Subject: Tethered hydraulic quadcopter for flight tests

We develop cargo drones and want to prove a hydraulic drive in the air before we commit to an aircraft. Please design an unmanned heavy-lift quadcopter in which one petrol engine drives four rotors hydraulically. It flies outdoors in dry air of about 20 °C, hung from our crane by one sling and held by four ground tethers. Our own test crew will build two a year and will often take them apart.

Take-off mass is 380 kg, with at least 15% of lift in hand. We want a dry mass of 255 kg, which leaves 125 kg for fluids, fuel and load. The load hangs beneath the body, which must carry a pull of 125 kg there. A tank should last eight minutes in the hover. For noise, no rotor may turn faster than 2,500 rpm. Our hoses and test bench are good for 415 bar, and our ground equipment is 12 V.

The machine must hang level, and the sling must carry all 380 kg. Any one tether may pull 1,800 N. It will sometimes be set down hard, so allow 3 g. With the propellers off it must pass a door 2.5 m wide and 2 m high, either way round. With them on, the tips must stay inside a 5.5 m circle. A person at the machine and another at the ground station must each be able to stop the drive, whatever the software does.

This is a premium test machine: safety and an early first flight come before cost. We are a tube and sheet metal welding shop with small machine tools. There is no money for moulds or dies, and our deburring tumbler takes nothing longer than 300 mm.

---

## What 380 kg in the air asks for

Hover thrust is 380 × 9.81 = 3,730 N. Four 1,780 mm propellers sweep 9.95 m², so the ideal power is 3,730^1.5 / √(2 × 1.225 × 9.95) = 46 kW. At an assumed rotor efficiency of 0.7 that is 66 kW.

A 100 kW aero engine gives the motors about 86 kW, which lifts about 450 kg. The other load cases are:

- one rotor at 112 N m, which its motor would give at the hoses' 415 bar: about 1,410 N of lift
- 1,800 N on a tether
- 380 kg on the sling
- a 3 g set-down

## Choices that fix the layout

| Choice | Taken | Rejected, and why |
|---|---|---|
| Propeller | 1,780 mm, hubs 2,100 mm apart, 320 mm between tips | 1,400 mm needs 84 kW to hover. 2,100 mm with the same gap makes the body 2,560 mm wide, too wide for the door |
| Engine and pump | At opposite ends, with a shaft between | Together at one end, 128 kg at 0.65 m moves the centre of mass of the 380 kg machine 219 mm off the sling's line, so it would not hang level |
| Speed control | A pump with four metered outlets, one per motor | One 385 bar supply with throttle valves: hover needs about 277 bar, so 108 bar × 153 l/min = 28 kW is lost |
| Rotor arm | Three top tubes and a strut | A single 50.8 mm square tube sees 1,410 N × 909 mm, or 139 MPa. 6061 yields at about 100 MPa beside a weld |

Fixed-pitch propellers are enough, because each outlet sets its own rotor's speed.

## Torque from crank to blade

The engine's own 2.54:1 gearbox turns the pump at 2,165 rpm.

| Axis | Hover needs | Drive gives | What carries it |
|---|---|---|---|
| Each rotor | 74 N m at 2,120 rpm | 103 N m at the relief valves' 385 bar | 8 × 7 key, 93 MPa at 112 N m |
| Pump shaft | 340 N m | 440 N m rated, 460 peak | Discs rated 1,000 N m; tube at 53 MPa |

Each motor displaces 18 cc and is good for 27 kW at 2,500 rpm. All four cannot have 27 kW at once, because they share 86 kW. Taper roller bearings in the motors carry the rotor thrust.

The engine stands on four rubber mounts, 440 mm apart in front and 250 mm at the rear. At 460 N m it rolls 0.4° and a front mount moves 1.4 mm. The cushions are squeezed by 2.5 mm, so the rubber is never pulled. Two flexible discs take up this movement. A pin in a spherical bearing at the middle of each disc keeps the shaft centred.

The pump hangs on an 8 mm bulkhead. Four ribs lift its lowest mode to an estimated 44 Hz, over the shaft's 36 Hz. The rotors reach 42 Hz, only 5% lower, so tap the fitted pump to find its mode, and deepen the ribs if it is too near.

## Cage, arms and sling

Four 50.8 mm square posts stand 940 × 650 mm apart, joined mostly by 38.1 × 3.25 mm tube. Each strut rises at 36.7° and takes 1,410 / sin 36.7° = 2.4 kN, or 7 MPa.

The outer and inner arm tubes pass 36 mm to either side of the rotor axis. They take its torque as push and pull, at most 112 / 0.072 = 1.6 kN each. Two outer tubes meet near the middle of each upper side rail and bend it sideways. So these two rails are of the posts' square tube, which sees about 23 MPa with built-in ends and 46 MPa with hinged ones. The 38.1 mm tube would see 74 and 148 MPa. The inner tubes bend the upper end rails, which are only 599 mm long and stay 38.1 mm tube: about 42 and 84 MPa.

Four legs run from the lower rails to a 12 mm apex plate with one lifting eye, 1,713 mm up at its top. The blade tips stay 595 mm from the sling's line. Half the load at 34 mm would give an 8 mm apex plate 60 MPa; this one sees 60 × (8 / 12)² = 27 MPa. Its eye bolt has a 35 mm thread, as the usual 27 mm would end inside the lock nut.

## Oil, heat, wires and the two stops

Half-inch hoses carry 45 l/min to each motor, under the struts and lower rails. A manifold on the pump holds a relief valve and a pressure sensor for each outlet. The relief valves are set on the test bench to pass an outlet's full flow, 24 cc × 2,165 rpm = 52 l/min, at 385 bar. If they only started to open at 415 bar, the hoses would pass their limit while they blow, and a rotor could reach 2,500 × √(112 / 103) = 2,600 rpm. The controller works below their opening pressure. Oil returns through a filter to a reservoir boosted to 2 bar, which keeps the pump's inlet fed.

Hover leaves about 11 kW in the oil and 30 kW in the coolant. A radiator with an oil core and two fans hangs under the engine. The speed sensors' cables follow the outer arm tubes, away from the hoses.

The stop button and a line to the ground each break the coil circuit of one relay at both ends. That relay feeds the pump controller, fuel pump and ignition enable. The processor has no part in it.

With the propellers on, nobody can reach the button in the cage, behind the 320 mm gap between the blade tips. So the ground line runs through a second button, on a stand beside the machine, before it reaches the ground station's. The tips reach 2.4 m from the middle of the machine; the stand is 1 m further out, plus as far as the tethers let the machine drift. Both buttons are ground equipment and aren't drawn.

## Two a year, without tooling

| Pieces | Material | Process, and what it asks |
|---|---|---|
| Frame tubes | 6061-T6 | Sawn, coped where they meet a round; closed tubes get a vent hole |
| Bulkheads, ribs, gussets, tabs | 6061-T6 | Laser-cut flat; small ones tumbled, bulkheads chamfered on the router, ribs (425 and 599 mm) deburred by hand |
| Motor cups | 6061-T6 | Turned from hollow bar, motor seat and bore in one chucking |
| Trays, tank, boxes, battery clamp | 5052-H32 | Laser-cut and folded; inside radius one thickness; trays, control box, lid and the 306 mm tank base are too long to tumble and are filed |
| Pump hub, propeller and engine adapters, end washers | 42CrMo4 | Turned; keyways and spline broached |
| Drive tube and flanges | S355 | Sawn and turned, welded, then balanced |
| Manifold | 7075-T6 | Milled on six sides, drilled from five |
| Reservoir | 6061-T6 | Sawn and turned, welded |

Engine, pump, motors, propellers, radiator, filter, hoses and sensors are bought.

## Building it and taking it apart

The floor frame, posts and skids are welded first, then the pyramid, upper rails, arms and cups. Battery and tank come in over the floor. The pump is bolted on before the drive shaft. The engine then slides onto the shaft's pin, and 14 mm holes in its bearers let it be lined up. Hoses and wiring follow, and the propellers go on last, after a run without blades. Each motor leaves its cup downwards once its propeller, adapter, hoses, sensor cable and four nuts are off.

## Check against the brief

| Target | Verdict |
|---|---|
| 380 kg with 15% in hand | To be tested: 450 kg calculated, 18%, if the relief valves stay shut at 277 × 450 / 380 = 328 bar |
| 255 kg dry | **Missed**: about 284 kg before hoses and cables, and 326 kg with them and the fluids. That leaves 54 kg of load |
| 125 kg beneath | Met if slung evenly from both lower rails: 613 N in the middle of each gives 48 MPa, ends taken as hinged, of about 100 beside a weld |
| Eight minutes | To be tested: 4.2 l at 25 l/h is ten minutes |
| 2,500 rpm | To be tested: the controller must hold it, with a speed sensor on each motor. At the relief valves' 385 bar a rotor should reach 2,120 × √(103 / 74) = 2,500 rpm and no more |
| 415 bar | Met in steady flow: the relief valves pass an outlet's full flow at 385 bar, 415 − 385 = 30 bar under the limit. Their opening pressure is to be tested on the bench: hover with 15% in hand needs 277 × 1.15 = 319 bar at the assumed rotor efficiency, and they must open well above that; steering gets less. Peaks while a valve opens aren't shown: measure them there too, and fit faster valves if they pass 415 bar |
| 12 V | Met as a voltage. The supply is to be tested: fans and controller draw 29 A of the generator's 30 A, which leaves 1 A to recharge the battery |
| Sling, 380 kg | Met at rest: eye rated 700 kg, and one tether pulling straight down makes 380 + 1,800 / 9.81 = 563 kg. **Missed** after a fall onto a slack sling, which has no shock absorber |
| Hangs level | To be tested on the sling |
| Tether, 1,800 N | To be tested by a proof pull on the 8 mm foot gussets |
| 3 g set-down | To be tested: skid cross tubes see 49 MPa on flat ground. One skid down first makes it 98 MPa, about the yield beside a weld: work out what the foot gussets take off, or choose thicker tubes, before any drop |
| Door | Met: 2.27 × 2.24 m, 1.71 m high, for an opening of 2.5 × 2 m |
| 5.5 m circle | Met: 4.75 m |
| 20 °C air | To be tested: oil about 76 °C, coolant about 113 °C |
| Two stops | Met against the software, tried before each flight, but open against a welded relay contact (point 4): one button at the ground station and one beside the machine, clear of the blades. The button in the cage serves only with the propellers off |
| Two a year | Met: no moulds or dies |
| Cost | Not costed |
| Early first flight | Not shown: ask for the delivery times of engine, pump and motors |

Two more weak spots remain. The drive shaft has no guard; lines are tied clear of its couplings and people must stay away. The coolant has little room for a hotter day.

The model below has neither the guard nor the shock absorber; all four points hold up its release:

1. **Missed**: a guard round the drive shaft and its couplings. They span 748 mm, but the side diagonals let only about 360 mm through at that height. The tray above ends 259 mm from the middle, while the couplings reach 300 and 448 mm. Work out how the guard splits, what holds its ends and how it comes off for the coupling screws.
2. **Missed**: a shock absorber in the sling that keeps the pull within the eye's 700 kg after a fall through the most slack. It must give by at least 380 / (700 − 380) = 1.2 times that slack, so settle the slack with the crane driver, then choose the absorber.
3. Ask the buyer: is 54 kg of load, less what these parts add, enough?
4. Add a second stop relay, its contacts in series with the first's, as one welded contact would defeat both buttons. It isn't in the model yet.

design.py (build123d, millimetres) builds the pieces and their assembly, and ends with product, the parts list, where each made piece names the folder of its shop programs. Its other words: bodies: what moves as one, the first standing still; joins: how the copies of a body hold; joints: a tree, each at 0 in the pose drawn; holds_by: the pair that keeps a setting, or hand, or load; couples: gears, screws, belts and cables; followers: pushed along until they touch; cables: drawn only; order: each copy with the way it comes from, and how far; show: about six seconds of the product at work; carries: the load of its use; yearly: how many are made in a year; spec: the ratings, loads, sizes and flows of such a product; drives: what moves each axis; tools: tool points with their payload; balances: it walks, flies, swims or balances; unit: two parts of one bought reducer or screw; tolerances: datums, sizes and fits that matter, by piece. Part 1 of 5:

FILE: design.py
"""Hydraulic heavy-lift quadcopter: an aero engine turns a four-outlet pump, which feeds four propeller motors on a welded tube frame."""

import math
from dataclasses import dataclass
from functools import cache

from build123d import *


LOW = (Align.CENTER, Align.CENTER, Align.MIN)
HIGH = (Align.CENTER, Align.CENTER, Align.MAX)
X, Y, Z = Vector(1, 0, 0), Vector(0, 1, 0), Vector(0, 0, 1)
CORNERS = [(1, -1), (1, 1), (-1, 1), (-1, -1)]  # signs of x and y at rotors 1 to 4
SIDES = (-1, 1)

# ---- Stock and standards
TUBE, SMALL_TUBE, SQUARE, WALL = 38.1, 31.75, 50.8, 3.25  # 1 1/2, 1 1/4 and 2 inch, 10 gauge
SQUARE_CORNER, CHANNEL_H, CHANNEL_WALL = 2, 38.1, 4.76
EAR_LAND = 1.5  # blunt tip of a saddle cut
VENT_D, VENT_AT = 3.2, 150  # lets the weld gas out of a closed tube
LEAD_IN = 0.5
EDGE_BREAK, BROKEN_FROM = 0.4, 20  # the chamfer on cut edges that a hand meets, and the smallest hole that takes it
CLEAR = {3: 3.4, 4: 4.5, 6: 6.6, 8: 9, 10: 11, 12: 13.5, 16: 17.5}  # ISO 273 medium
PITCH = {3: 0.5, 4: 0.7, 6: 1, 8: 1.25, 10: 1.5, 12: 1.75, 16: 2}
CAP_HEADS = {3: (5.5, 2.5), 4: (7, 3), 6: (10, 5), 8: (13, 6), 10: (16, 8), 12: (18, 10)}  # ISO 4762: head, socket
LOCK_NUTS = {4: (7, 3.2, 5), 6: (10, 5.2, 7), 8: (13, 6.8, 9.2), 10: (16, 8.4, 11.4), 12: (18, 10.8, 14.4), 16: (24, 10.5, 16)}  # flats, hexagon, height; M16 is DIN 985
WASHERS = {8: (8.4, 16, 1.6), 12: (13, 24, 2.5)}  # ISO 7089: bore, outside, thickness
LARGE_WASHER = (10.5, 30, 2.5)  # ISO 7093 M10
EYE_L, EYE_COLLAR, EYE_OUTER, EYE_INNER, EYE_H = 35, 35, 63, 35, 62  # DIN 580 M16, but with a longer thread


@dataclass(frozen=True)
class Port:
    """A threaded port, with the crimped hose end and the hose that go into it."""

    d: float
    pitch: float
    drill: float
    length: float
    flats: float
    hexagon: float
    ferrule: float
    height: float
    bore: float
    hose: float


G14 = Port(13.157, 1.337, 11.8, 10, 19, 7, 16, 32, 5, 11)  # ISO 228 G1/4; DN6 hose, least bend radius 45
G12 = Port(20.955, 1.814, 19, 13, 27, 10, 28, 56, 11, 22)  # ISO 228 G1/2; DN12 compact spiral hose ISO 18752, least bend radius 100
G1 = Port(33.249, 2.309, 30.75, 16, 41, 14, 42, 66, 22, 33)  # ISO 228 G1; DN25 hose SAE 100R4, least bend radius 150
G114 = Port(41.91, 2.309, 39.5, 18, 50, 16, 38, 56, 32, 48)  # ISO 228 G1 1/4, with a barb for DN38 hose in place of the ferrule
ELBOW_DROP, ELBOW_REACH, BEAD_D, BEAD_L = 70, 76, 40, 8  # the G1 elbow's height, both elbows' reach, and the bead of a DN38 barb
HOSE_SOCKET = 18
COOLANT_BARB, COOLANT_HOSE, FUEL_BARB, BARB_L = 25, 32, 6, 18

# ---- Catalogue units: cable gland, stop button, engine mount and box buffer
GLAND_D = 16  # entry thread, major diameter
GLAND_TL = 8  # length of the entry thread, from the hexagon
GLAND_RING = 1  # sealing ring under the hexagon, squeezed
GLAND_S = 19  # spanner size of body and dome nut
GLAND_H = 23  # height above the panel, tightened
GLAND_HEX = 5.5  # top of the body's hexagon above the panel
GLAND_NECK = 16.1  # neck inside the dome nut
GLAND_SEAL = 13.2  # outside of the seal
GLAND_CMAX = 10  # thickest cable; every seal is drawn at this bore, though it closes on its own cable
GLAND_NS = 22  # spanner size of the locknut
GLAND_NT = 5  # thickness of the locknut
GLAND_PANEL = 2  # panel between sealing ring and locknut, as drawn

STOP_D = 22  # threaded body in the hole
STOP_COLLAR = 29.5  # collar diameter
STOP_COLLAR_H = 11  # collar height
STOP_HEAD = 40  # mushroom head diameter
STOP_HEAD_H = 19  # head height
STOP_RISE = 39  # head's top above the panel
STOP_TRAVEL = 5  # travel to the latch
STOP_PANEL = 2  # panel thickness that it is drawn for
STOP_MAX_PANEL = 5  # thickest panel
STOP_NUT = 29  # fixing ring diameter
STOP_NUT_H = 6  # fixing ring height
STOP_DEEP = 47  # depth behind the panel's front
STOP_BLOCK_W = 10  # width of one contact block
STOP_BLOCK_L = 38  # length of the contact blocks
STOP_BLOCKS = 2  # contact blocks side by side
STOP_SCREW = 5.5  # head of a terminal screw, turned from behind

CUSHION_D, CUSHION_H, CUSHION_SQUEEZE, CUSHION_SPIGOT = 50, 20, 2.5, 28  # engine mount: a cushion on each side of the foot, 550 N/mm the pair
SNUBBER, MOUNT_SLEEVE = (10.5, 54, 3), 16  # its two washers (bore, outside, thickness), and the sleeve that the bolt draws them onto
BUFFER_D, BUFFER_H, BUFFER_PLATE, BUFFER_STUD = 20, 15, 2, 18  # box mount, an M6 stud at each end

# ---- Frame
HUB = 1050  # rotor axes from the middle, along x and y
POST_X, POST_Y, POST_TOP = 470, 325, 976
FLOOR_Z, TOP_Z, APEX_Z = 250, 950, 1640
SKID_Y, SKID_HALF, SKID_Z = 400, 590, TUBE / 2
DIAGONAL_FOOT_X, DIAGONAL_TOP_X = 55, 387.5
FLOOR_BRACE_X = (110, 345)  # on the far and on the near rail
LEG_FOOT_X, LEG_TOP = 400, (34, 30)
APEX_SIZE, APEX_T, EYE_D = (124, 116), 12, 16
ARM_ROOT, ARM_SPREAD = (56, 22), 36  # top tubes: from the middle of the side rail and of the end rail, and beside the rotor axis
STRUT_FOOT_Z, STRUT_TOP_Z = 280, 906
CAP_T = 3
GUSSET_W, GUSSET_H, GUSSET_TOE, GUSSET_T = 58, 130, 30, 8
TETHER_HOLE, TETHER_AT = 16, (26, 50)
RAIL_GUSSET_H, RAIL_GUSSET_T = 36, 4
KNEE_X, KNEE_Z = 815, (418, 590)
UPPER_STAY_Z, LOWER_STAY_Z = (820, 560), (372, 508)  # at the post and at the knee
BEARER_Z, MOUNT_Y = 461, (220, 125)  # top of the engine bearers; the front and the rear mounts
MOUNT_HOLE = 14  # lets the engine be lined up with the pump
PUMP_BEARER_Z, OUTRIGGER_Y, OUTRIGGER_L = 350, 150, 295
POST_IN_X, POST_OUT_X = POST_X - SQUARE / 2, POST_X + SQUARE / 2
POST_IN_Y, POST_OUT_Y = POST_Y - SQUARE / 2, POST_Y + SQUARE / 2

# ---- Plates and trays on the frame
BULKHEAD_Z, BULKHEAD_TOP = 780, TOP_Z - TUBE / 2
PUMP_BULKHEAD_T, ENGINE_BULKHEAD_T, BULKHEAD_WEB = 8, 4, 250
CABLE_HOLE, CABLE_HOLE_Y, UNIT_Z = 84, 205, 855
WINDOW_SIZE, WINDOW_Z = (170, 70), 445
RIB_T, RIB_SPACING, RIB_END = 5, 200, 20  # the four ribs put the pump's lowest mode at 44 Hz, over the shaft's 36
CROSS_RIB_DEPTH, UPRIGHT_RIB_DEPTH, UPRIGHT_RIB_Y, UPRIGHT_RIB_TOP = 100, 85, 105, 800
TRIM_T, TRIM_LIP = 2, 3  # rubber on the edges that cables pass
DECK_X, DECK_SIZE, DECK_T = -720, (190, 680), 8
DECK_TOP = PUMP_BEARER_Z + SQUARE / 2
FLOOR_PLATE_X, FLOOR_PLATE_Y, FLOOR_PLATE_T = (-POST_X - 12, 12), (-240, 280), 3
FLOOR_TOP = FLOOR_Z + TUBE / 2 + FLOOR_PLATE_T
FUEL_WINDOW_AT, FUEL_WINDOW = (-180, 35), (60, 64)
TRAY_Z, TRAY_LIP, TRAY_T, TRAY_WINDOW = 760, 46, 2.5, (190, 220)
ROOF_Z, ROOF_LIP = 962, 22
TAB_SIZE, TAB_T, TAB_REACH, RADIATOR_BOLT_Y = (54, 28), 4, 40, 268
GAUGE_Z, GAUGE_PLATE, GAUGE_PLATE_T, GAUGE_BOLTS = 647, (92, 26), 3, 76

# ---- Rotor heads
CUP_D, CUP_WALL, CUP_TOP, CUP_H, CUP_PLATE = 140, 5, 990, 110, 12
MOTOR_SPIGOT, MOTOR_PCD, MOTOR_SHAFT = 80, 100, 25  # ISO 3019-2 four-bolt flange, 80 mm
CUP_BORE = MOTOR_SPIGOT + 0.3  # takes the spigot even after the cup has shrunk in welding
MOTOR_FLANGE, MOTOR_FLANGE_T, MOTOR_D = 94, 16, 86
MOTOR_KNUCKLE, MOTOR_BEND, MOTOR_BARREL, MOTOR_CAP = 98, 40, 92, 30
MOTOR_PORT_Y, MOTOR_DRAIN_Z = 21, 20
MOTOR_JOURNAL, MOTOR_DISC, MOTOR_DISC_T = 32, 60, 14  # the shaft and the disc that the pistons drive
MOTOR_BEARING, MOTOR_BEARING_Z, MOTOR_SEAL = (32, 58, 17), (-22, -56), (32, 47, 7)  # 320/32 X; bore, outside, width
ENCODER_D, ENCODER_T, ENCODER_TEETH, SENSOR_GAP = 66, 5, 30, 1
SHAFT_SHOULDER, SHAFT_L = 14, 46  # above the motor's flange
KEY_B, KEY_H, KEY_L, KEY_SUNK, KEY_RISE = 8, 7, 40, 4, 3.3  # DIN 6885 A
ADAPTER_STEM, ADAPTER_H, ADAPTER_D, ADAPTER_T = 44, 40, 92, 12
PILOT_D, PILOT_H, PROP_PCD = 40, 8, 75  # six M8 on 75 mm, the usual propeller face
WASHER_D, WASHER_T, END_SCREW_DEPTH = 38, 8, 20
CRUSH_T, CRUSH_BORE = 6, 24
PROP_D, PROP_HUB_D, PROP_HUB_T = 1780, 98, 32
BLADE = [  # radius, chord, thickness, pitch angle
    (30, 62, 25, 0), (95, 62, 25, 13), (175, 108, 21, 26), (265, 144, 18, 24), (365, 138, 15, 20),
    (480, 108, 12, 16), (600, 88, 9, 13), (720, 70, 7, 11), (825, 52, 5, 9), (PROP_D / 2, 28, 3, 8)]
BLADE_CAMBER = 0.04
PROP_ANGLES = (-5, -34, -11, -36)

# ---- Engine, drive shaft and pump
SHAFT_Z, ENGINE_X, CRANK_DROP, ENGINE_RATIO = 640, 300, 70, 2.54
ENGINE_PILOT, ENGINE_PCD = 47, 75  # Rotax output flange
ENGINE_FOOT_T, ENGINE_FOOT_W, FOOT_RIB = 10.5, 60, (16, 75)
CYLINDER_X, CYLINDER_STAGGER, COOLANT_Y = (290, 410), 16, 135
HEADER_D, WRAP_X, WRAP_T = 30, (480, 556), 4  # the wrap shields the rear bearer, 22 below it
CRANKCASE_X, GEAR_X, OUTPUT_D, CRANK_D = (200, 530), (165, 190), 36, 30
HEAD_Y, HEAD_SIZE, AIRBOX_AT, AIRBOX_SIZE = 232, (112, 64, 108), (385, 0, 75), (270, 200, 100)
COOLER_AT, COOLER_TILT, COOLER_SIZE = (715, 0, 70), -22, (105, 270, 135)
BOTTLE_AT, BOTTLE_SIZE = (-85, -15), (125, 84, 46)
OIL_COOLER_AT, OIL_COOLER_SIZE = (595, -220, -5), (105, 160, 32)
RADIATOR_X, RADIATOR_SIZE, RADIATOR_TANK, RADIATOR_EAR, RADIATOR_STUB = 675, (310, 510, 65), 30, 3, 24
OIL_CORE_T, OIL_PORT_Y, FAN_D, FAN_H = 32, 40, 250, 45
FLANGE_D, FLANGE_T, COUPLING_PCD, HEAD_HOLE = 150, 14, 110, 30
DISC_D, DISC_T, DISC_BORE, DISC_SLEEVE = 146, 30, 60, 24
PIN_D, PIN_L, PIN_PLAY, PIN_BORE = 25, 27, 0.04, 16  # centres the drive shaft, and slides 3 mm either way
BALL_SEAT, BALL_RINGS, NOSE_D = 42, (20, 16), 54  # ISO 12240-1 GE 25: outside, and the widths of inner and outer ring
NOSE_L = (DISC_T + BALL_RINGS[1]) / 2  # brings the ball to the middle of the disc
ENGINE_ADAPTER_T, COUNTERBORE_D, COUNTERBORE_DEPTH = 16, 15, 8.5
DRIVE_TUBE, DRIVE_WALL, STUB_L, STUB_PILOT, STUB_BORE = 50.8, 2.5, 20, 8, 38
PUMP_SPIGOT, PUMP_BOLTS, PUMP_FLANGE, PUMP_FLANGE_T = 127, 114.5, 146, 18  # SAE C four-bolt flange
SPLINE_TEETH, SPLINE_MODULE, SPLINE_ANGLE = 14, 25.4 / 12, 30  # SAE C 14T 12/24, ANSI B92.1 involute, flat root, side fit
HUB_SPLINE, SHAFT_SPLINE = (27.6, 31.75, 3.38), (27, 31.2, 3.28)  # minor, major, and the hub's space or the shaft's tooth on the pitch circle
PUMP_SHOULDER, PUMP_SHAFT_L = 8, 56
PUMP_D, PUMP_BODY, PUMP_L, PUMP_BANKS, PUMP_INLET = 240, (62, 262), 290, (105, 175), 232
VALVE_SEAT, VALVE_D, VALVE_H, LOOM_R = 138, 46, 27, 152
LOOM_D, PEG_D, PEG_DEPTH = 12, 6, 8
VALVE_THREAD, VALVE_NOSE = 30, 28  # M30 x 1.5
PUMP_JOURNAL, PUMP_BEARING, PUMP_BEARING_Z, PUMP_SEAL = 40, (40, 90, 23), (-79, -224), (40, 62, 8)  # NJ 308
ECCENTRIC_D, ECCENTRIC_W, THROW, CRANK_ROOM, BEARING_RIB = 70, 36, 8.15, 96, 4  # a stroke of 16.3 moves 8 cc
PISTON_D, PISTON_L, RUNNING_PLAY = 25, 50, 0.06
LIP_GRIP = 0.12  # a shaft seal's lip stands in from the shaft by this share of the seal's height
RING_D, RING_L, RING_SPIGOT, RING_SPIGOT_L = 190, 34, 136, 6  # pump adapter
PUMP_HUB_D, PUMP_HUB_L, PUMP_HUB_SEAT, PUMP_HUB_BORE = 54, 66, 50, 40
PUMP_X = -POST_X - PUMP_BULKHEAD_T / 2 - RING_L
PUMP_HUB_FACE = PUMP_X + PUMP_SHOULDER + PUMP_HUB_L
DRIVE_ENDS = (PUMP_HUB_FACE + DISC_T, ENGINE_X - ENGINE_ADAPTER_T - DISC_T)
DRIVE_TUBE_L = DRIVE_ENDS[1] - DRIVE_ENDS[0] - 2 * (FLANGE_T + STUB_L)

# ---- Oil circuit
MANIFOLD_HALF, MANIFOLD_Y, MANIFOLD_T = 100, (-60, 50), 80
CHANNELS, INLET_Y, INLET_D = (-60, -20, 20, 60), 18, 12
PRESSURE_DEPTH, RETURN_DEPTH, RISER_D = 20, 55, 10
GALLERY_Y, GALLERY_D, GALLERY_L = -22, 20, 170
RELIEF_D, RELIEF_PITCH, RELIEF_THREAD, RELIEF_DEPTH = 20, 1.5, 13, 38  # M20 x 1.5 cartridge cavity
MANIFOLD_BOLTS = [(x, INLET_Y + y) for x in (-40, 40) for y in (-20, 20)]
SEAL_BORE, SEAL_CORD, SEAL_DEPTH = 14, 2.5, 2  # O-ring 14 x 2.5
TAP_SPARE, DRILL_SPARE = 2, 8  # a port's thread and its drilling, past the end of the fitting
RESERVOIR_Y, RESERVOIR_D, RESERVOIR_SHELL = 255, 152.4, 270
FOOT_T, HEAD_T, END_RIM, END_PILOT, END_POCKET = 18, 14, 10, 6, 140
FOOT_H, HEAD_H = FOOT_T + END_RIM, HEAD_T + END_RIM
FOOT_PAD_D, FOOT_PAD_H, FOOT_WELL = 112, 14, 100  # the pad brings the hose ends' hexagons below the deck and its screws
FOOT_RETURN, FOOT_PORTS, HEAD_PCD = (0, -26), [(-26, 28), (26, 28)], 104
SUCTION_AT, SUCTION_L, SUCTION_PLAY = 69, 57, 0.1  # the stub's inner end from the reservoir's axis
SUCTION_LAP, CLIP_W, CLIP_T, CLIP_BITE = 21, 9, 0.7, 0.3  # the hose on each barb, and the band of a worm-drive clip
END_BOLT_PCD, END_THREAD, END_DRILL = 136, 10, 13.5
ACCUMULATOR_AT, ACCUMULATOR_D, ACCUMULATOR_H, ACCUMULATOR_STEM = (-700, -250), 128, 270, 30
FILTER_AT, FILTER_HEAD, CAN_D, CAN_L = (-735, 0, 270), (90, 130, 110), 120, 152
FILTER_BOLT_Y, FILTER_BOLT_DEPTH = 35, 20
PUMP_BOLT_DEPTH, ACCUMULATOR_STEM_L, TRANSDUCER_H = 24, 22, 58
GAUGE_D, GAUGE_DEPTH, GAUGE_EAR, GAUGE_STEM = 63, 28, 2, 52
STRAP_W, STRAP_T, HOSE_GAP = 20, 1.5, 24
STRUT_STRAP, RAIL_STRAP_X, CABLE_STRAP = 0.36, 225, 0.74  # shares of a tube's length, and mm
BLUE_STRAPS, ARM_TIES = [(1, CABLE_STRAP), (2, 0.52), (3, CABLE_STRAP), (3, 0.62)], (0.32, 0.42, 0.82)  # rotor, and shares of its outer tube
TIE_W, TIE_T, TAPE_W, TAPE_T, TAPE_X = 4.8, 1, 70, 0.2, (-100, 25)
LEG_TIES, BRACE_TIES, RAIL_TIE_X, DIAGONAL_TIE_Z = (380, 520, 680), (0.25, 0.7), 280, 508
HANGER_X, HANGER_Y = (-400, -125), 90  # straps for the oil cooler's hoses under the floor

# ---- Fuel
TANK_AT, TANK_SIZE, TANK_T, TANK_BASE_T, TANK_EAR = (-255, -115), (250, 210, 96), 2, 3, 24
NECK_AT, NECK_D, NECK_THREAD, NECK_H = (-60, -45), 48, 36, 26  # M36 x 1.5
BOSS_D, BOSS_H, BOSS_PILOT = 26, 12, 20
SENDER_AT, SENDER_L, SENDER_H = (70, -30), 104, 45
POT_D, POT_H, POT_HOLE = 76.2, 70, 6  # the collector round the outlet, which the return keeps full
FUEL_PUMP_AT, FUEL_PUMP_L, FUEL_PUMP_BOLTS, FUEL_PUMP_FOOT, FUEL_PUMP_AXIS = (-170, 165), 130, 76, 3, 25

# ---- Electrics
BOX_X, BOX_SIZE, BOX_T, LID_LIP = -25, (300, 320, 111), 2, 18
BOX_FEET = (250, 270)
BOX_Z = TRAY_Z + BUFFER_H
LID_SCREW_Y, LID_SCREW_DROP = 105, 10
GLAND_Z, UPPER_GLAND_Z, UMBILICAL_X = 48, 79, 58
LEFT_GLANDS = {"speed 4": -119, "pump": -85, "pressure 1": -51, "pressure 2": -17, "pressure 3": 17, "pressure 4": 51, "battery": 85, "speed 3": 119}
UPPER_LEFT_GLANDS = {"stop line": -136, "boost": -34}
RIGHT_GLANDS = {"speed 1": -119, "engine": 0, "antenna": 42, "fuel": 82, "speed 2": 119}
FRONT_GLANDS = {"umbilical": GLAND_Z, "fuel level": UPPER_GLAND_Z}
STOP_X, STOP_Z = -80, 56
BOARD_Y, BOARD_SIZE, BOARD_T, BOARD_CORNER, BOARD_HOLE = -25, (120, 170), 1.6, 3, 3.2
BOARD_HOLES = [(x, y) for x in (-55, 55) for y in (-80, 0, 80)]
STANDOFF_D, STANDOFF_H, CLINCH_D = 4.2, 12, 5.4
SOCKETS = {  # middles of the board's sockets
    "speed 4": (-45, -68), "pump": (-45, -50), "pressure 1": (-45, -30), "pressure 2": (-45, -15), "pressure 3": (-45, 0),
    "pressure 4": (-45, 15), "battery": (-45, 42), "speed 3": (-45, 66), "speed 1": (45, -68), "engine": (45, -25), "fuel": (45, 20), "speed 2": (45, 66),
    "stop line": (-25, -76), "boost": (-8, -76), "fuel level": (8, -76), "umbilical": (24, -76), "stop": (-22, 73), "autopilot": (20, 73)}
AUTOPILOT_AT, AUTOPILOT_SIZE, AUTOPILOT_BOLTS, AUTOPILOT_EAR = (30, 120), (84, 44, 20), 96, 2
UNIT_SIZE, UNIT_BOLTS, UNIT_EAR, UNIT_SOCKET_X, UNIT_SOCKET_H = (200, 110, 34), (222, 70), 4, 60, 16  # sealed control units
ANTENNA_D, ANTENNA_STUD, ANTENNA_STUD_L = 66, 16, 12
SPEED_SENSOR_H, SPEED_PLUG_AT, SENSOR_CABLE = 18, (44, 12), 5
TERMINAL_X, TERMINAL_Y, TERMINAL_W, TERMINAL_H, BOOT_T, POWER_D = 55, 28, 20, 10, 2.5, 10  # for 25 mm2 cable
BATTERY_AT, BATTERY_SIZE, CLAMP_W, CLAMP_FOOT = (-333, 165), (150, 87, 105), 24, 24
CLAMP_TAB = (36, 20)  # folded down past the battery's sides
PAD_SIZE, SIDE_PAD, PAD_GAP = (130, 20, 6), (20, 14), 4  # foam takes up the battery's tolerance all round, and is squeezed by a third on top
CLAMP_BOLTS = BATTERY_SIZE[0] + 2 * PAD_GAP + 4 * BOX_T + CLAMP_FOOT + 4
FUSE_AT, FUSE_SIZE, FUSE_BOLTS = (-338, 255), (110, 40, 30), 128
FUSE_STUDS = {"battery": (-40, 0), "starter": (0, 0), "controller": (40, 0)}
MASTER_AT, MASTER_SIZE, MASTER_BOLTS, MASTER_H, MASTER_STEM = (-70, 120), (60, 124, 24), 144, 50, 12
MASTER_STUDS = {"battery": (0, 48), "engine": (20, -48), "frame": (0, -48), "controller": (-20, -48)}
EAR_T, STUD_D, STUD_H = 3, 14, 8  # feet and booted studs of fuse box and master switch


# ======== Helpers

def grid(size):
    return [(sx * size[0] / 2, sy * size[1] / 2) for sx, sy in CORNERS]


def circle_of(diameter, count, start=0):
    turns = [math.radians(start + 360 * k / count) for k in range(count)]
    return [(diameter / 2 * math.cos(a), diameter / 2 * math.sin(a)) for a in turns]


def seat(at, way):
    """A place whose z points along way."""
    return Plane(Vector(at), z_dir=Vector(way)).location


def on_shaft(x, way=1, turn=0):
    """A place on the drive line, its z along the shaft."""
    return Plane((x, 0, SHAFT_Z), x_dir=Y, z_dir=X * way).location * Rot(0, 0, turn)


def flipped(v, sx, sy):
    v = Vector(v)
    return Vector(sx * v.X, sy * v.Y, v.Z)


def in_corners(plane, corners=CORNERS):
    """The places of a piece that is laid out in the corner (+x, +y)."""
    return [Plane(*(flipped(v, *c) for v in (plane.origin, plane.x_dir, plane.z_dir))).location for c in corners]


def half_section(points):
    """The outline (radius, z) of a round piece."""
    with BuildSketch(Plane.XZ) as outline:
        Polygon(*points, align=None)
    return outline.sketch


def bore(place, d, depth):
    """A hole that goes in at a place, against its z."""
    with Locations(place):
        Cylinder(d / 2, depth, align=HIGH, mode=Mode.SUBTRACT)


def rod(a, b, d):
    a, b = Vector(a), Vector(b)
    with Locations(seat(a, b - a)):
        Cylinder(d / 2, (b - a).length, align=LOW)


def hexagon(flats, z):
    with BuildSketch(Plane.XY.offset(z)) as outline:
        RegularPolygon(flats / 2, 6, major_radius=False)
    return outline.sketch


def rounded_block(size, radius, align=Align.CENTER):
    with BuildPart() as block:
        Box(*size, align=align)
        fillet(block.edges(), radius)
    return block.part


def ring_of(inner, outer, height):
    with BuildPart() as ring:
        Cylinder(outer / 2, height, align=LOW)
        Hole(inner / 2)
    return ring.part


def plate(outline, thickness):
    with BuildPart() as piece:
        extrude(outline, amount=thickness, dir=Z)
    return piece.part


def open_rims(face):
    """The outline and the openings of a plate; its screw holes are covered."""
    return [wire for wire in face.wires() if wire.length > math.pi * BROKEN_FROM]


def broken_plate(outline, thickness):
    with BuildPart() as piece:
        extrude(outline, amount=thickness, dir=Z)
        chamfer([edge for face in piece.faces().filter_by(Axis.Z) for rim in open_rims(face) for edge in rim.edges()], EDGE_BREAK)
    return piece.part


def panel(size, holes=(), corner=0, middle=(0, 0)):
    """A rectangle with round holes (x, y, diameter)."""
    with BuildSketch() as outline:
        with Locations(middle):
            RectangleRounded(*size, corner) if corner else Rectangle(*size)
        for x, y, d in holes:
            with Locations((x, y)):
                Circle(d / 2, mode=Mode.SUBTRACT)
    return outline.sketch


# ======== Frame tubes

@dataclass(frozen=True)
class End:
    """Where a tube's axis ends: on a flat face square to way, or, with a radius, on a tube or cup that lies along way through centre."""

    at: tuple
    way: Vector
    radius: float = 0
    centre: tuple = None


@dataclass(frozen=True)
class Member:
    """A length of stock in the frame. As a piece it lies along x from its start, with up as its z."""

    start: End
    end: End
    size: float = TUBE
    shape: str = "tube"
    up: Vector = Z
    vented: bool = True
    chamfered: bool = False

    @property
    def length(self):
        return (Vector(self.end.at) - Vector(self.start.at)).length

    @property
    def plane(self):
        along = (Vector(self.end.at) - Vector(self.start.at)).normalized()
        return Plane(self.start.at, x_dir=along, z_dir=self.up - along * self.up.dot(along))

    def cuts(self):
        """For each end, in the piece: the saw's plane, facing into the tube, and the saddle as (centre, axis, radius) or None."""
        local, found = self.plane.to_local_coords, []
        for end, inward in ((self.start, X), (self.end, -X)):
            at, way = local(Vector(end.at)), local(self.plane.origin + end.way)
            saddle, normal = None, way
            if end.radius:
                centre = local(Vector(end.centre or end.at))
                toward = (inward - way * inward.dot(way)).normalized()
                across, widest = way.cross(toward), end.radius - 0.5
                sides = [max(-widest, min(widest, (at - centre).dot(across) + s * (self.size / 2 - EAR_LAND))) for s in SIDES]
                ears = [centre + across * s + toward * math.sqrt(end.radius**2 - s**2) for s in sides]
                saddle, at, normal = (centre, way, end.radius), ears[0], (ears[1] - ears[0]).cross(way).normalized()
            found.append((Plane(at, z_dir=normal * math.copysign(1, normal.dot(inward))), saddle))
        return found


def frame_tube(member):
    size, spare = member.size, 2 * CUP_D
    with BuildPart() as tube:
        with BuildSketch(Plane.YZ.offset(-spare)):
            if member.shape == "tube":
                Circle(size / 2)
                Circle(size / 2 - WALL, mode=Mode.SUBTRACT)
            else:
                RectangleRounded(size, size, SQUARE_CORNER)
                Rectangle(size - 2 * WALL, size - 2 * WALL, mode=Mode.SUBTRACT)
        extrude(amount=member.length + 2 * spare)
        for saw, saddle in member.cuts():
            split(bisect_by=saw)
            if member.chamfered:
                chamfer(tube.faces().sort_by(Axis(saw.origin, saw.z_dir))[0].outer_wire().edges(), EDGE_BREAK)
            if saddle:
                centre, axis, radius = saddle
                with Locations(seat(centre, axis)):
                    Cylinder(radius, spare, mode=Mode.SUBTRACT)
        if member.vented:
            bore(seat((VENT_AT, 0, -size / 2), -Z), VENT_D, 2 * WALL)
    return tube.part


def on_tube(at, way):
    return End(at, way, TUBE / 2)


def on_cup(root, aside=0, z=TOP_Z):
    """The end of an arm tube that comes from root and aims aside of the rotor's axis, at height z on the cup's wall."""
    hub, level = Vector(HUB, HUB, TOP_Z), Vector(root[0], root[1], TOP_Z)
    aim = (hub - level).normalized().rotate(Axis.Z, math.degrees(math.asin(aside / (hub - level).length)))
    wall = hub + Z.cross(aim) * aside - aim * math.sqrt((CUP_D / 2) ** 2 - aside**2)
    return End((wall.X, wall.Y, z), Z, CUP_D / 2, (HUB, HUB, z))


def stay(heights):
    return Member(End((POST_OUT_X, POST_Y, heights[0]), X), End((KNEE_X - SQUARE / 2, POST_Y, heights[1]), X), SMALL_TUBE)


OUTER_ROOT, INNER_ROOT = (ARM_ROOT[0], POST_OUT_Y, TOP_Z), (POST_X, ARM_ROOT[1], TOP_Z)
MIDDLE_ROOT, STRUT_ROOT = (POST_X, POST_OUT_Y, TOP_Z), (POST_X, POST_OUT_Y, STRUT_FOOT_Z)
POST = Member(on_tube((POST_X, POST_Y, SKID_Z), Y), End((POST_X, POST_Y, POST_TOP), Z), SQUARE, "box", Y, vented=False, chamfered=True)
SIDE_RAIL = Member(End((-POST_IN_X, POST_Y, FLOOR_Z), X), End((POST_IN_X, POST_Y, FLOOR_Z), X))
UPPER_SIDE_RAIL = Member(End((-POST_IN_X, POST_Y, TOP_Z), X), End((POST_IN_X, POST_Y, TOP_Z), X), SQUARE, "box", chamfered=True)  # the outer arm tubes bend it
END_RAIL = Member(End((POST_X, -POST_IN_Y, FLOOR_Z), Y), End((POST_X, POST_IN_Y, FLOOR_Z), Y))
FLOOR_TUBE = Member(on_tube((0, -POST_Y, FLOOR_Z), X), on_tube((0, POST_Y, FLOOR_Z), X))
FLOOR_BRACE = Member(on_tube((FLOOR_BRACE_X[0], POST_Y, FLOOR_Z), X), on_tube((FLOOR_BRACE_X[1], -POST_Y, FLOOR_Z), X))
DIAGONAL = Member(on_tube((DIAGONAL_FOOT_X, POST_Y, FLOOR_Z), X), End((DIAGONAL_TOP_X, POST_Y, TOP_Z - SQUARE / 2), Z))
LEG = Member(on_tube((LEG_FOOT_X, POST_Y, FLOOR_Z), X), End((*LEG_TOP, APEX_Z), Z), up=X)
OUTER_TUBE = Member(End(OUTER_ROOT, Y), on_cup(OUTER_ROOT, ARM_SPREAD), up=-Y)
INNER_TUBE = Member(on_tube(INNER_ROOT, Y), on_cup(INNER_ROOT, -ARM_SPREAD), up=-X)
MIDDLE_TUBE = Member(End(MIDDLE_ROOT, Y), on_cup(MIDDLE_ROOT), SMALL_TUBE, up=-Y)
STRUT = Member(End(STRUT_ROOT, Y), on_cup(STRUT_ROOT, z=STRUT_TOP_Z))
SKID = Member(End((-SKID_HALF, SKID_Y, SKID_Z), X), End((SKID_HALF, SKID_Y, SKID_Z), X), vented=False)
SKID_TUBE = Member(on_tube((POST_X, -SKID_Y, SKID_Z), X), on_tube((POST_X, SKID_Y, SKID_Z), X))
KNEE = Member(End((KNEE_X, POST_Y, KNEE_Z[0]), Z), End((KNEE_X, POST_Y, KNEE_Z[1]), Z), SQUARE, "box", Y, False)
UPPER_STAY, LOWER_STAY = stay(UPPER_STAY_Z), stay(LOWER_STAY_Z)
PUMP_BEARER = Member(End((-POST_X, -POST_IN_Y, PUMP_BEARER_Z), Y), End((-POST_X, POST_IN_Y, PUMP_BEARER_Z), Y), SQUARE, "box", chamfered=True)
OUTRIGGER_Z = DECK_TOP - DECK_T - TUBE / 2
OUTRIGGER = Member(End((-POST_OUT_X, OUTRIGGER_Y, OUTRIGGER_Z), X), End((-POST_OUT_X - OUTRIGGER_L, OUTRIGGER_Y, OUTRIGGER_Z), X), TUBE, "box", vented=False)


def other_hand(part):
    with BuildPart() as piece:
        add(part)
        mirror(about=Plane.XZ, mode=Mode.REPLACE)
    return piece.part


def make_post():
    return frame_tube(POST)


def make_side_rail():
    return frame_tube(SIDE_RAIL)


def make_upper_side_rail():
    return frame_tube(UPPER_SIDE_RAIL)


def make_end_rail():
    return frame_tube(END_RAIL)


def make_floor_tube():
    return frame_tube(FLOOR_TUBE)


def make_floor_brace():
    return frame_tube(FLOOR_BRACE)


def make_side_diagonal():
    return frame_tube(DIAGONAL)


def make_right_pyramid_leg():
    return frame_tube(LEG)


def make_left_pyramid_leg():
    return other_hand(frame_tube(LEG))


def make_outer_arm_tube():
    return frame_tube(OUTER_TUBE)


def make_inner_arm_tube():
    return frame_tube(INNER_TUBE)


def make_middle_arm_tube():
    return frame_tube(MIDDLE_TUBE)


def make_right_arm_strut():
    return frame_tube(STRUT)


def make_left_arm_strut():
    return other_hand(frame_tube(STRUT))


def make_skid():
    return frame_tube(SKID)


def make_skid_cross_tube():
    return frame_tube(SKID_TUBE)


def make_engine_knee():
    return frame_tube(KNEE)


def make_upper_engine_stay():
    return frame_tube(UPPER_STAY)


def make_lower_engine_stay():
    return frame_tube(LOWER_STAY)


def make_pump_bearer():
    return frame_tube(PUMP_BEARER)


def make_outrigger():
    return frame_tube(OUTRIGGER)


def make_engine_bearer():
    """A channel along x with its back on z = 0 and its legs up; it is fitted legs down."""
    with BuildPart() as bearer:
        Box(2 * POST_IN_Y, SQUARE, CHANNEL_H, align=LOW)
        with Locations((0, 0, CHANNEL_WALL)):
            Box(2 * POST_IN_Y, SQUARE - 2 * CHANNEL_WALL, CHANNEL_H, align=LOW, mode=Mode.SUBTRACT)
        with Locations(*((s * y, 0) for y in MOUNT_Y for s in SIDES)):
            Hole(MOUNT_HOLE / 2)
    return bearer.part


# ======== Flat plates

def make_post_cap():
    return plate(panel((SQUARE - WALL, SQUARE - WALL), corner=2), CAP_T)


def make_apex_plate():
    return plate(panel(APEX_SIZE, [(0, 0, CLEAR[EYE_D])], corner=22), APEX_T)


def make_foot_gusset():
    """Braces a post to its cross tube; the tether is knotted behind the hole."""
    with BuildSketch() as outline:
        Polygon((0, 0), (GUSSET_W, 0), (GUSSET_W, GUSSET_H - 2 * GUSSET_TOE), (GUSSET_TOE / 3, GUSSET_H), (0, GUSSET_H), align=None)
        fillet(outline.vertices().group_by(Axis.Y)[1], GUSSET_TOE)
        with Locations(TETHER_AT):
            Circle(TETHER_HOLE / 2, mode=Mode.SUBTRACT)
    return plate(outline.sketch, GUSSET_T)


def make_rail_gusset():
    """Stands on a lower rail, between the feet of its two diagonals."""
    slope = DIAGONAL.plane.x_dir
    edge = [(DIAGONAL_FOOT_X + ((TUBE / 2 + up) * slope.X - TUBE / 2) / slope.Z, up) for up in (0, RAIL_GUSSET_H)]
    with BuildSketch() as outline:
        Polygon(*edge, *((-x, y) for x, y in reversed(edge)), align=None)
    return plate(outline.sketch, RAIL_GUSSET_T)


def bulkhead_band():
    """The plate under an upper end rail, drawn about the drive line: cable holes, and the screws of a control unit."""
    unit_y = UNIT_Z - SHAFT_Z
    holes = [(s * CABLE_HOLE_Y, unit_y, CABLE_HOLE) for s in SIDES] + [(x, unit_y + y, CLEAR[6]) for x, y in grid(UNIT_BOLTS)]
    return panel((2 * POST_IN_Y, BULKHEAD_TOP - BULKHEAD_Z), holes, middle=(0, (BULKHEAD_TOP + BULKHEAD_Z) / 2 - SHAFT_Z))


def make_engine_bulkhead():
    return broken_plate(bulkhead_band(), ENGINE_BULKHEAD_T)


def pump_bulkhead_outline():
    with BuildSketch() as outline:
        add(bulkhead_band())
        with Locations((0, DECK_TOP - SHAFT_Z)):
            Rectangle(BULKHEAD_WEB, BULKHEAD_Z - DECK_TOP, align=(Align.CENTER, Align.MIN))
        fillet([v for v in outline.vertices().group_by(Axis.Y)[1] if abs(v.X) < BULKHEAD_WEB], 50)
        Circle(RING_SPIGOT / 2, mode=Mode.SUBTRACT)
        with GridLocations(PUMP_BOLTS, PUMP_BOLTS, 2, 2):
            Circle(CLEAR[12] / 2, mode=Mode.SUBTRACT)
        with Locations((0, WINDOW_Z - SHAFT_Z)):
            SlotOverall(*WINDOW_SIZE, mode=Mode.SUBTRACT)
        with Locations((0, UNIT_Z - SHAFT_Z)):
            SlotOverall(WINDOW_SIZE[0], CABLE_HOLE, mode=Mode.SUBTRACT)
    return outline.sketch


def make_pump_bulkhead():
    return broken_plate(pump_bulkhead_outline(), PUMP_BULKHEAD_T)


def make_cross_rib():
    """Runs from post to post on the pump bulkhead's inner face, which is y = 0."""
    half = [(BULKHEAD_WEB / 2 + 10, 0), (POST_IN_Y, -RIB_END - PUMP_BULKHEAD_T / 2), (POST_IN_Y, RIB_END - PUMP_BULKHEAD_T / 2), (BULKHEAD_WEB / 2, CROSS_RIB_DEPTH)]
    with BuildSketch() as outline:
        Polygon(*half, *((-x, y) for x, y in reversed(half)), align=None)
        fillet(outline.vertices().group_by(Axis.Y)[-1], 50)
    return plate(outline.sketch, RIB_T)


def make_upright_rib():
    """Stands on the pump bearer, beside the pump; drawn about the drive line, with the bulkhead's outer face on y = 0."""
    foot, top = DECK_TOP - SHAFT_Z, UPRIGHT_RIB_TOP - SHAFT_Z
    with BuildSketch() as outline:
        Polygon((foot, 0), (top, 0), (top, RIB_END), (RIB_SPACING / 2, UPRIGHT_RIB_DEPTH), (-RIB_SPACING / 2, UPRIGHT_RIB_DEPTH), (foot, RIB_END), align=None)
        fillet(outline.vertices().group_by(Axis.Y)[-1], 50)
    return plate(outline.sketch, RIB_T)


def deck_outline():
    holes = [(0, RESERVOIR_Y, FOOT_PAD_D + 1), (ACCUMULATOR_AT[0] - DECK_X, ACCUMULATOR_AT[1], ACCUMULATOR_STEM + 1)]
    holes += [(x, RESERVOIR_Y + y, CLEAR[6]) for x, y in circle_of(END_BOLT_PCD, 4, 45)]
    holes += [(FILTER_AT[0] - DECK_X, s * FILTER_BOLT_Y, CLEAR[10]) for s in SIDES]
    return panel(DECK_SIZE, holes, corner=60)


def make_hydraulic_deck():
    return broken_plate(deck_outline(), DECK_T)


TANK_BOLTS = grid((TANK_SIZE[0] + 2 * TANK_T + TANK_EAR + 4, TANK_SIZE[1] - 40))
FLOOR_BOLTS = {
    "tank": [(TANK_AT[0] + x, TANK_AT[1] + y) for x, y in TANK_BOLTS],
    "battery": [(BATTERY_AT[0] + s * CLAMP_BOLTS / 2, BATTERY_AT[1]) for s in SIDES],
    "fuel pump": [(FUEL_PUMP_AT[0] + s * FUEL_PUMP_BOLTS / 2, FUEL_PUMP_AT[1]) for s in SIDES],
    "fuse box": [(FUSE_AT[0] + s * FUSE_BOLTS / 2, FUSE_AT[1]) for s in SIDES],
    "master switch": [(MASTER_AT[0], MASTER_AT[1] + s * MASTER_BOLTS / 2) for s in SIDES]}


def floor_outline():
    (x0, x1), (y0, y1) = FLOOR_PLATE_X, FLOOR_PLATE_Y
    holes = [(x, y, CLEAR[6]) for spots in FLOOR_BOLTS.values() for x, y in spots] + [(x, HANGER_Y, CLEAR[6]) for x in HANGER_X]
    with BuildSketch() as outline:
        add(panel((x1 - x0, y1 - y0), holes, corner=10, middle=((x0 + x1) / 2, (y0 + y1) / 2)))
        with Locations(TANK_AT):
            RectangleRounded(TANK_SIZE[0] - 30, TANK_SIZE[1] - 50, 30, mode=Mode.SUBTRACT)
        with Locations(FUEL_WINDOW_AT):
            RectangleRounded(*FUEL_WINDOW, 20, mode=Mode.SUBTRACT)
    return outline.sketch


def make_floor_plate():
    return broken_plate(floor_outline(), FLOOR_PLATE_T)


def make_radiator_tab():
    with BuildSketch() as outline:
        Rectangle(*TAB_SIZE, align=(Align.MIN, Align.CENTER))
        fillet(outline.vertices().group_by(Axis.X)[-1], 12)
        with Locations((TAB_REACH, 0)):
            Circle(CLEAR[6] / 2, mode=Mode.SUBTRACT)
    return plate(outline.sketch, TAB_T)


def make_gauge_plate():
    return plate(panel(GAUGE_PLATE, [(s * GAUGE_BOLTS / 2, 0, CLEAR[4]) for s in SIDES], corner=6), GAUGE_PLATE_T)


def make_crush_plate():
    with BuildPart() as crush:
        Cylinder(ADAPTER_D / 2 + 3, CRUSH_T, align=LOW)
        Hole(CRUSH_BORE / 2)
        with PolarLocations(PROP_PCD / 2, 6, 30):
            Hole(CLEAR[8] / 2)
    return crush.part


def make_tank_base():
    size = (TANK_SIZE[0] + 2 * (TANK_T + TANK_EAR + 2), TANK_SIZE[1] + 16)
    return plate(panel(size, [(0, 0, BOSS_PILOT), *((x, y, CLEAR[6]) for x, y in TANK_BOLTS)], corner=10), TANK_BASE_T)


def make_tank_end():
    with BuildSketch() as outline:
        Rectangle(*TANK_SIZE[1:], align=(Align.CENTER, Align.MIN))
        fillet(outline.vertices().group_by(Axis.Y)[-1], 2 * TANK_T)
    return plate(outline.sketch, TANK_T)


def make_system_controller():
    return plate(panel(BOARD_SIZE, [(x, y, BOARD_HOLE) for x, y in BOARD_HOLES], corner=BOARD_CORNER), BOARD_T)


# ======== Folded sheet; the inside radius is one thickness

@dataclass(frozen=True)
class Flange:
    """A flange that leaves its parent toward +y turned by side, at a distance; its outline rises from y = 0, where the bend ends."""

    side: float
    distance: float
    width: float
    angle: float
    outline: Sketch
    flanges: tuple = ()


@dataclass(frozen=True)
class Sheet:
    thickness: float
    base: Sketch
    flanges: tuple


def folded(sheet):
    t = sheet.thickness
    with BuildPart() as piece:
        extrude(sheet.base, amount=t, dir=Z)
        waiting = [(Location(), flange) for flange in sheet.flanges]
        while waiting:
            parent, flange = waiting.pop(0)
            edge = parent * Rot(0, 0, flange.side) * Pos(0, flange.distance, 0)
            pivot = Pos(0, 0, 2 * t if flange.angle > 0 else -t)
            with BuildSketch(Plane(edge * Pos(0, 0, t / 2) * Rot(90, 0, 0))):
                Rectangle(flange.width, t)
            revolve(axis=Axis((edge * pivot).position, Plane(edge).x_dir * math.copysign(1, flange.angle)), revolution_arc=abs(flange.angle))
            beyond = edge * pivot * Rot(flange.angle, 0, 0) * pivot.inverse()
            extrude(beyond * flange.outline, amount=t, dir=Plane(beyond).z_dir)
            waiting += [(beyond, child) for child in flange.flanges]
    return piece.part


def wall_of(width, height, holes=()):
    return panel((width, height), holes, middle=(0, height / 2))


def leg_at(z):
    return LEG.plane.origin + LEG.plane.x_dir * ((z - FLOOR_Z) / LEG.plane.x_dir.Z)


def pyramid_shelf(top, lip, holes, window=None):
    """A shelf whose two lips lie between the pyramid's legs and are welded to them. Its open edges are broken after folding."""
    t, slope = TRAY_T, LEG.plane.x_dir
    lean, spread = math.atan2(-slope.Y, slope.Z), math.asin(-slope.X)
    lip_z = top - 2 * t + 1.5 * t * math.sin(lean)
    half_y = leg_at(lip_z).Y - 1.5 * t * math.cos(lean)
    touch = leg_at(lip_z).X - TUBE / 2 / math.cos(spread)
    half_x = touch - t
    with BuildSketch() as base:
        add(panel((2 * half_x, 2 * half_y), holes))
        if window:
            with Locations((BOX_X, 0)):
                RectangleRounded(*window, 30, mode=Mode.SUBTRACT)
    edge = [(half_x, 0), *((touch + down * math.tan(spread), down) for down in (t, lip))]
    with BuildSketch() as outline:
        Polygon(*edge, *((-x, y) for x, y in reversed(edge)), align=None)
    return Sheet(t, base.sketch, tuple(Flange(side, half_y, 2 * half_x, math.degrees(lean) - 90, outline.sketch) for side in (0, 180)))


def tray_sheet():
    return pyramid_shelf(TRAY_Z, TRAY_LIP, [(BOX_X + x, y, CLEAR[6]) for x, y in grid(BOX_FEET)], TRAY_WINDOW)


def roof_sheet():
    return pyramid_shelf(ROOF_Z, ROOF_LIP, [(0, 0, ANTENNA_STUD + 0.5)])


def open_box(size, height, angle, base_holes, wall_holes):
    """Four walls round a base; wall_holes by side: 0 is +y, 90 is -x. The corners close to 0.3 and stay open, so the box drains and breathes."""
    t = BOX_T
    flat = (size[0] - 4 * t, size[1] - 4 * t)
    walls = []
    for side in (90, 270, 0, 180):
        width, across = flat if side in (0, 180) else flat[::-1]
        holes = [(x, z - 2 * t, d) for x, z, d in wall_holes.get(side, ())]
        walls.append(Flange(side, across / 2, width, angle, wall_of(width + 2 * t - 0.4, height - 2 * t, holes)))
    return Sheet(t, panel(flat, base_holes), tuple(walls))


BOARD_POSTS = [(x, BOARD_Y + y) for x, y in BOARD_HOLES]
AUTOPILOT_POSTS = [(AUTOPILOT_AT[0] + s * AUTOPILOT_BOLTS / 2, AUTOPILOT_AT[1]) for s in SIDES]
LID_SCREW_Z = BOX_SIZE[2] - LID_SCREW_DROP


def box_sheet():
    gland = GLAND_D + 0.2
    nuts = [(s * LID_SCREW_Y, LID_SCREW_Z, CLINCH_D) for s in SIDES]
    floor = [(x, y, CLEAR[6]) for x, y in grid(BOX_FEET)] + [(x, y, STANDOFF_D) for x, y in BOARD_POSTS + AUTOPILOT_POSTS]
    return open_box(BOX_SIZE, BOX_SIZE[2], 90, floor, {
        90: [(y, GLAND_Z, gland) for y in LEFT_GLANDS.values()] + [(y, UPPER_GLAND_Z, gland) for y in UPPER_LEFT_GLANDS.values()] + nuts,
        270: [(-y, GLAND_Z, gland) for y in RIGHT_GLANDS.values()] + nuts,
        0: [(STOP_X, STOP_Z, STOP_D + 0.3)],
        180: [(-UMBILICAL_X, z, gland) for z in FRONT_GLANDS.values()]})


def lid_sheet():
    """Its rim is broken after folding."""
    screws = [(s * LID_SCREW_Y, LID_SCREW_DROP + 2 * BOX_T, CLEAR[4]) for s in SIDES]
    return open_box((BOX_SIZE[0] + 2 * BOX_T, BOX_SIZE[1] + 2 * BOX_T + 1), LID_LIP + 2 * BOX_T, -90, [], {90: screws, 270: screws})


def tank_sheet():
    (length, width, height), t = TANK_SIZE, TANK_T
    top = panel((length, width - 4 * t), [(*NECK_AT, NECK_D - 6), (0, 0, BOSS_PILOT), (*SENDER_AT, BOSS_PILOT)])
    return Sheet(t, top, tuple(Flange(side, width / 2 - 2 * t, length, -90, wall_of(length, height - 2 * t)) for side in (0, 180)))


def clamp_sheet():
    (length, width), height, t = (size + 2 * PAD_GAP for size in BATTERY_SIZE[:2]), BATTERY_SIZE[2] + PAD_GAP, BOX_T
    foot = Flange(0, height - 3 * t, CLAMP_W, 90, wall_of(CLAMP_W, CLAMP_FOOT, [(0, (CLAMP_BOLTS - length) / 2 - 2 * t, CLEAR[6])]))
    legs = (Flange(side, length / 2 - t, CLAMP_W, -90, wall_of(CLAMP_W, height - 3 * t), (foot,)) for side in (90, 270))
    tabs = (Flange(side, width / 2 - t, CLAMP_TAB[0], -90, wall_of(*CLAMP_TAB)) for side in (0, 180))
    with BuildSketch() as top:
        Rectangle(length - 2 * t, CLAMP_W)
        Rectangle(CLAMP_TAB[0], width - 2 * t)
        fillet([v for v in top.vertices() if abs(v.X) < CLAMP_TAB[0] and abs(v.Y) < CLAMP_W], 10)
    return Sheet(t, top.sketch, (*tabs, *legs))


def make_equipment_tray():
    return folded(tray_sheet())


def make_antenna_deck():
    return folded(roof_sheet())


def make_control_box():
    return folded(box_sheet())


def make_box_lid():
    return folded(lid_sheet())


def make_tank_shell():
    return folded(tank_sheet())


def make_battery_clamp():
    return folded(clamp_sheet())


# ======== Turned and milled pieces

def ring_section(outside, inside):
    """Joins the outer and the inner line (diameter, z) of a round piece, both given from bottom to top."""
    return half_section([(d / 2, z) for d, z in outside + inside[::-1]])


def eased(d, z0, z1, way, ends=(True, True), by=LEAD_IN):
    """A diameter from z0 to z1 with chamfered ends; way is -1 for a shaft and 1 for a bore."""
    bottom = [(d + 2 * way * by, z0), (d, z0 + by)] if ends[0] else [(d, z0)]
    top = [(d, z1 - by), (d + 2 * way * by, z1)] if ends[1] else [(d, z1)]
    return bottom + top


FOOT, HEAD, NEITHER = (True, False), (False, True), (False, False)


def ball_seat(d, start, face):
    """A bore that ends in the press seat of a centring bearing, in the nose on a coupling's face."""
    shoulder = face + NOSE_L - BALL_RINGS[1]
    return eased(d, start, shoulder, 1, NEITHER) + eased(BALL_SEAT - 0.02, shoulder, face + NOSE_L, 1, HEAD)

def barb_line(start, tip):
    """A DN38 barb, with the bead that its clip sits behind."""
    return [(G114.ferrule, start), (G114.ferrule, tip - BEAD_L), (BEAD_D, tip - BEAD_L + 1), (BEAD_D, tip - BEAD_L / 2), (G114.ferrule - 2, tip)]


CUP_LINES = (
    eased(CUP_D, CUP_PLATE - CUP_H, CUP_PLATE, -1, by=1.5),
    eased(CUP_D - 2 * CUP_WALL, CUP_PLATE - CUP_H, 0, 1, FOOT, 1) + eased(CUP_BORE, 0, CUP_PLATE, 1))
ADAPTER_LINES = (
    eased(ADAPTER_STEM, 0, ADAPTER_H - ADAPTER_T, -1, FOOT)[:-1] + [(ADAPTER_STEM, ADAPTER_H - ADAPTER_T - 6), (ADAPTER_STEM + 12, ADAPTER_H - ADAPTER_T)]
    + eased(ADAPTER_D, ADAPTER_H - ADAPTER_T, ADAPTER_H, -1) + eased(PILOT_D - 0.1, ADAPTER_H, ADAPTER_H + PILOT_H, -1, HEAD),
    eased(MOTOR_SHAFT, 0, ADAPTER_H + PILOT_H, 1))
WASHER_LINES = (eased(WASHER_D, 0, WASHER_T, -1), eased(CLEAR[8], 0, WASHER_T, 1, NEITHER))
RING_LINES = (
    eased(RING_SPIGOT - 0.4, -RING_SPIGOT_L, 0, -1, FOOT) + eased(RING_D, 0, RING_L, -1, by=1),
    eased(PUMP_SPIGOT, -RING_SPIGOT_L, RING_L, 1))
PUMP_HUB_LINES = (
    eased(PUMP_HUB_D, 0, PUMP_HUB_L - FLANGE_T - 3, -1, FOOT) + [(PUMP_HUB_D + 6, PUMP_HUB_L - FLANGE_T)] + eased(FLANGE_D, PUMP_HUB_L - FLANGE_T, PUMP_HUB_L, -1)
    + eased(NOSE_D, PUMP_HUB_L, PUMP_HUB_L + NOSE_L, -1, HEAD),
    eased(HUB_SPLINE[0], 0, PUMP_HUB_SEAT, 1, FOOT) + ball_seat(PUMP_HUB_BORE, PUMP_HUB_SEAT, PUMP_HUB_L))
DRIVE_FLANGE_LINES = (
    eased(PIN_D - PIN_PLAY, -PIN_L, 0, -1, FOOT, 1) + eased(FLANGE_D, 0, FLANGE_T, -1) + [(DRIVE_TUBE + 6, FLANGE_T)] + eased(DRIVE_TUBE, FLANGE_T + 3, FLANGE_T + STUB_L, -1, NEITHER)
    + eased(DRIVE_TUBE - 2 * DRIVE_WALL - 0.3, FLANGE_T + STUB_L, FLANGE_T + STUB_L + STUB_PILOT, -1, HEAD),
    eased(PIN_BORE, -PIN_L, FLANGE_T, 1, NEITHER) + eased(STUB_BORE, FLANGE_T, FLANGE_T + STUB_L + STUB_PILOT, 1, HEAD))
ENGINE_ADAPTER_LINES = (
    eased(FLANGE_D, 0, ENGINE_ADAPTER_T, -1) + eased(NOSE_D, ENGINE_ADAPTER_T, ENGINE_ADAPTER_T + NOSE_L, -1, HEAD),
    eased(ENGINE_PILOT, 0, 10, 1, FOOT) + ball_seat(BALL_SEAT - 4, 10, ENGINE_ADAPTER_T))
END_PILOT_D = RESERVOIR_D - 2 * WALL - 0.5
RESERVOIR_FOOT_LINES = (
    eased(FOOT_PAD_D, -FOOT_PAD_H, 0, -1, FOOT, 1) + eased(RESERVOIR_D, 0, FOOT_H, -1, FOOT, 1) + eased(END_PILOT_D, FOOT_H, FOOT_H + END_PILOT, -1, HEAD),
    [(0, -FOOT_PAD_H), (0, FOOT_T - FOOT_PAD_H)] + eased(FOOT_WELL, FOOT_T - FOOT_PAD_H, FOOT_T, 1, NEITHER) + eased(END_POCKET, FOOT_T, FOOT_H + END_PILOT, 1, NEITHER))
RESERVOIR_HEAD_LINES = (
    eased(RESERVOIR_D, 0, HEAD_H, -1, FOOT, 2) + eased(END_PILOT_D, HEAD_H, HEAD_H + END_PILOT, -1, HEAD),
    [(0, 0), (0, HEAD_T)] + eased(END_POCKET, HEAD_T, HEAD_H + END_PILOT, 1, NEITHER))
SUCTION_LINES = (barb_line(0, SUCTION_L), eased(G114.bore, 0, SUCTION_L, 1, FOOT, 2))
HEAD_PORTS = [(0, 0), *circle_of(HEAD_PCD, 6)]
NECK_LINES = (
    eased(NECK_D - 6.3, -TANK_T, 0, -1, NEITHER) + eased(NECK_D, 0, NECK_H, -1, HEAD),
    eased(NECK_THREAD, -TANK_T, NECK_H, 1, NEITHER))
BOSS_LINES = (
    eased(BOSS_PILOT - 0.3, -TANK_T, 0, -1, NEITHER) + eased(BOSS_D, 0, BOSS_H, -1, HEAD),
    eased(G14.d, -TANK_T, BOSS_H, 1, NEITHER))


def spline_flank(sizes, count):
    """Points up one involute flank, as (diameter, degrees from the middle of the tooth)."""
    (minor, major, width), pitch = sizes, SPLINE_TEETH * SPLINE_MODULE

    def involute(d):
        pressure = math.acos(pitch * math.cos(math.radians(SPLINE_ANGLE)) / d)
        return math.tan(pressure) - pressure

    return [(d, math.degrees(width / pitch + involute(pitch) - involute(d))) for d in (minor + (major - minor) * k / (count - 1) for k in range(count))]


def spline_section(sizes):
    """The section of the pump's shaft, or of the hub's bore."""
    flank, step = spline_flank(sizes, 3), 360 / SPLINE_TEETH
    with BuildSketch() as section:
        with BuildLine():
            for k in range(SPLINE_TEETH):
                up, down, following = ([circle_of(d, 1, step * n + s * half)[0] for d, half in flank] for n, s in ((k, -1), (k, 1), (k + 1, -1)))
                ThreePointArc(*up)
                ThreePointArc(up[-1], *circle_of(sizes[1], 1, step * k), down[-1])
                ThreePointArc(*down[::-1])
                ThreePointArc(down[0], *circle_of(sizes[0], 1, step * (k + 0.5)), following[0])
        make_face()
    return section.sketch


def coupling_holes():
    """Three tapped holes for a flexible disc, and between them room for the sleeves and screw heads that belong to the other flange."""
    with PolarLocations(COUPLING_PCD / 2, 3):
        Hole(6)
    with PolarLocations(COUPLING_PCD / 2, 3, 60):
        Hole(HEAD_HOLE / 2)


def make_motor_cup():
    with BuildPart() as cup:
        revolve(ring_section(*CUP_LINES), Axis.Z)
        with PolarLocations(MOTOR_PCD / 2, 4, 45):
            Hole(CLEAR[8] / 2)
    return cup.part


def make_hub_adapter():
    with BuildPart() as adapter:
        revolve(ring_section(*ADAPTER_LINES), Axis.Z)
        Box(MOTOR_SHAFT / 2 + KEY_RISE, KEY_B, ADAPTER_H + PILOT_H, align=(Align.MIN, Align.CENTER, Align.MIN), mode=Mode.SUBTRACT)
        with PolarLocations(PROP_PCD / 2, 6, 30):
            Hole(4)
    return adapter.part


def make_end_washer():
    with BuildPart() as washer:
        revolve(ring_section(*WASHER_LINES), Axis.Z)
    return washer.part


def make_pump_adapter():
    with BuildPart() as ring:
        revolve(ring_section(*RING_LINES), Axis.Z)
        with GridLocations(PUMP_BOLTS, PUMP_BOLTS, 2, 2):
            Hole(CLEAR[12] / 2)
    return ring.part


def make_pump_hub():
    with BuildPart() as hub:
        revolve(ring_section(*PUMP_HUB_LINES), Axis.Z)
        extrude(spline_section(HUB_SPLINE), amount=PUMP_HUB_SEAT, dir=Z, mode=Mode.SUBTRACT)
        coupling_holes()
    return hub.part


def make_drive_flange():
    with BuildPart() as flange:
        revolve(ring_section(*DRIVE_FLANGE_LINES), Axis.Z)
        coupling_holes()
    return flange.part
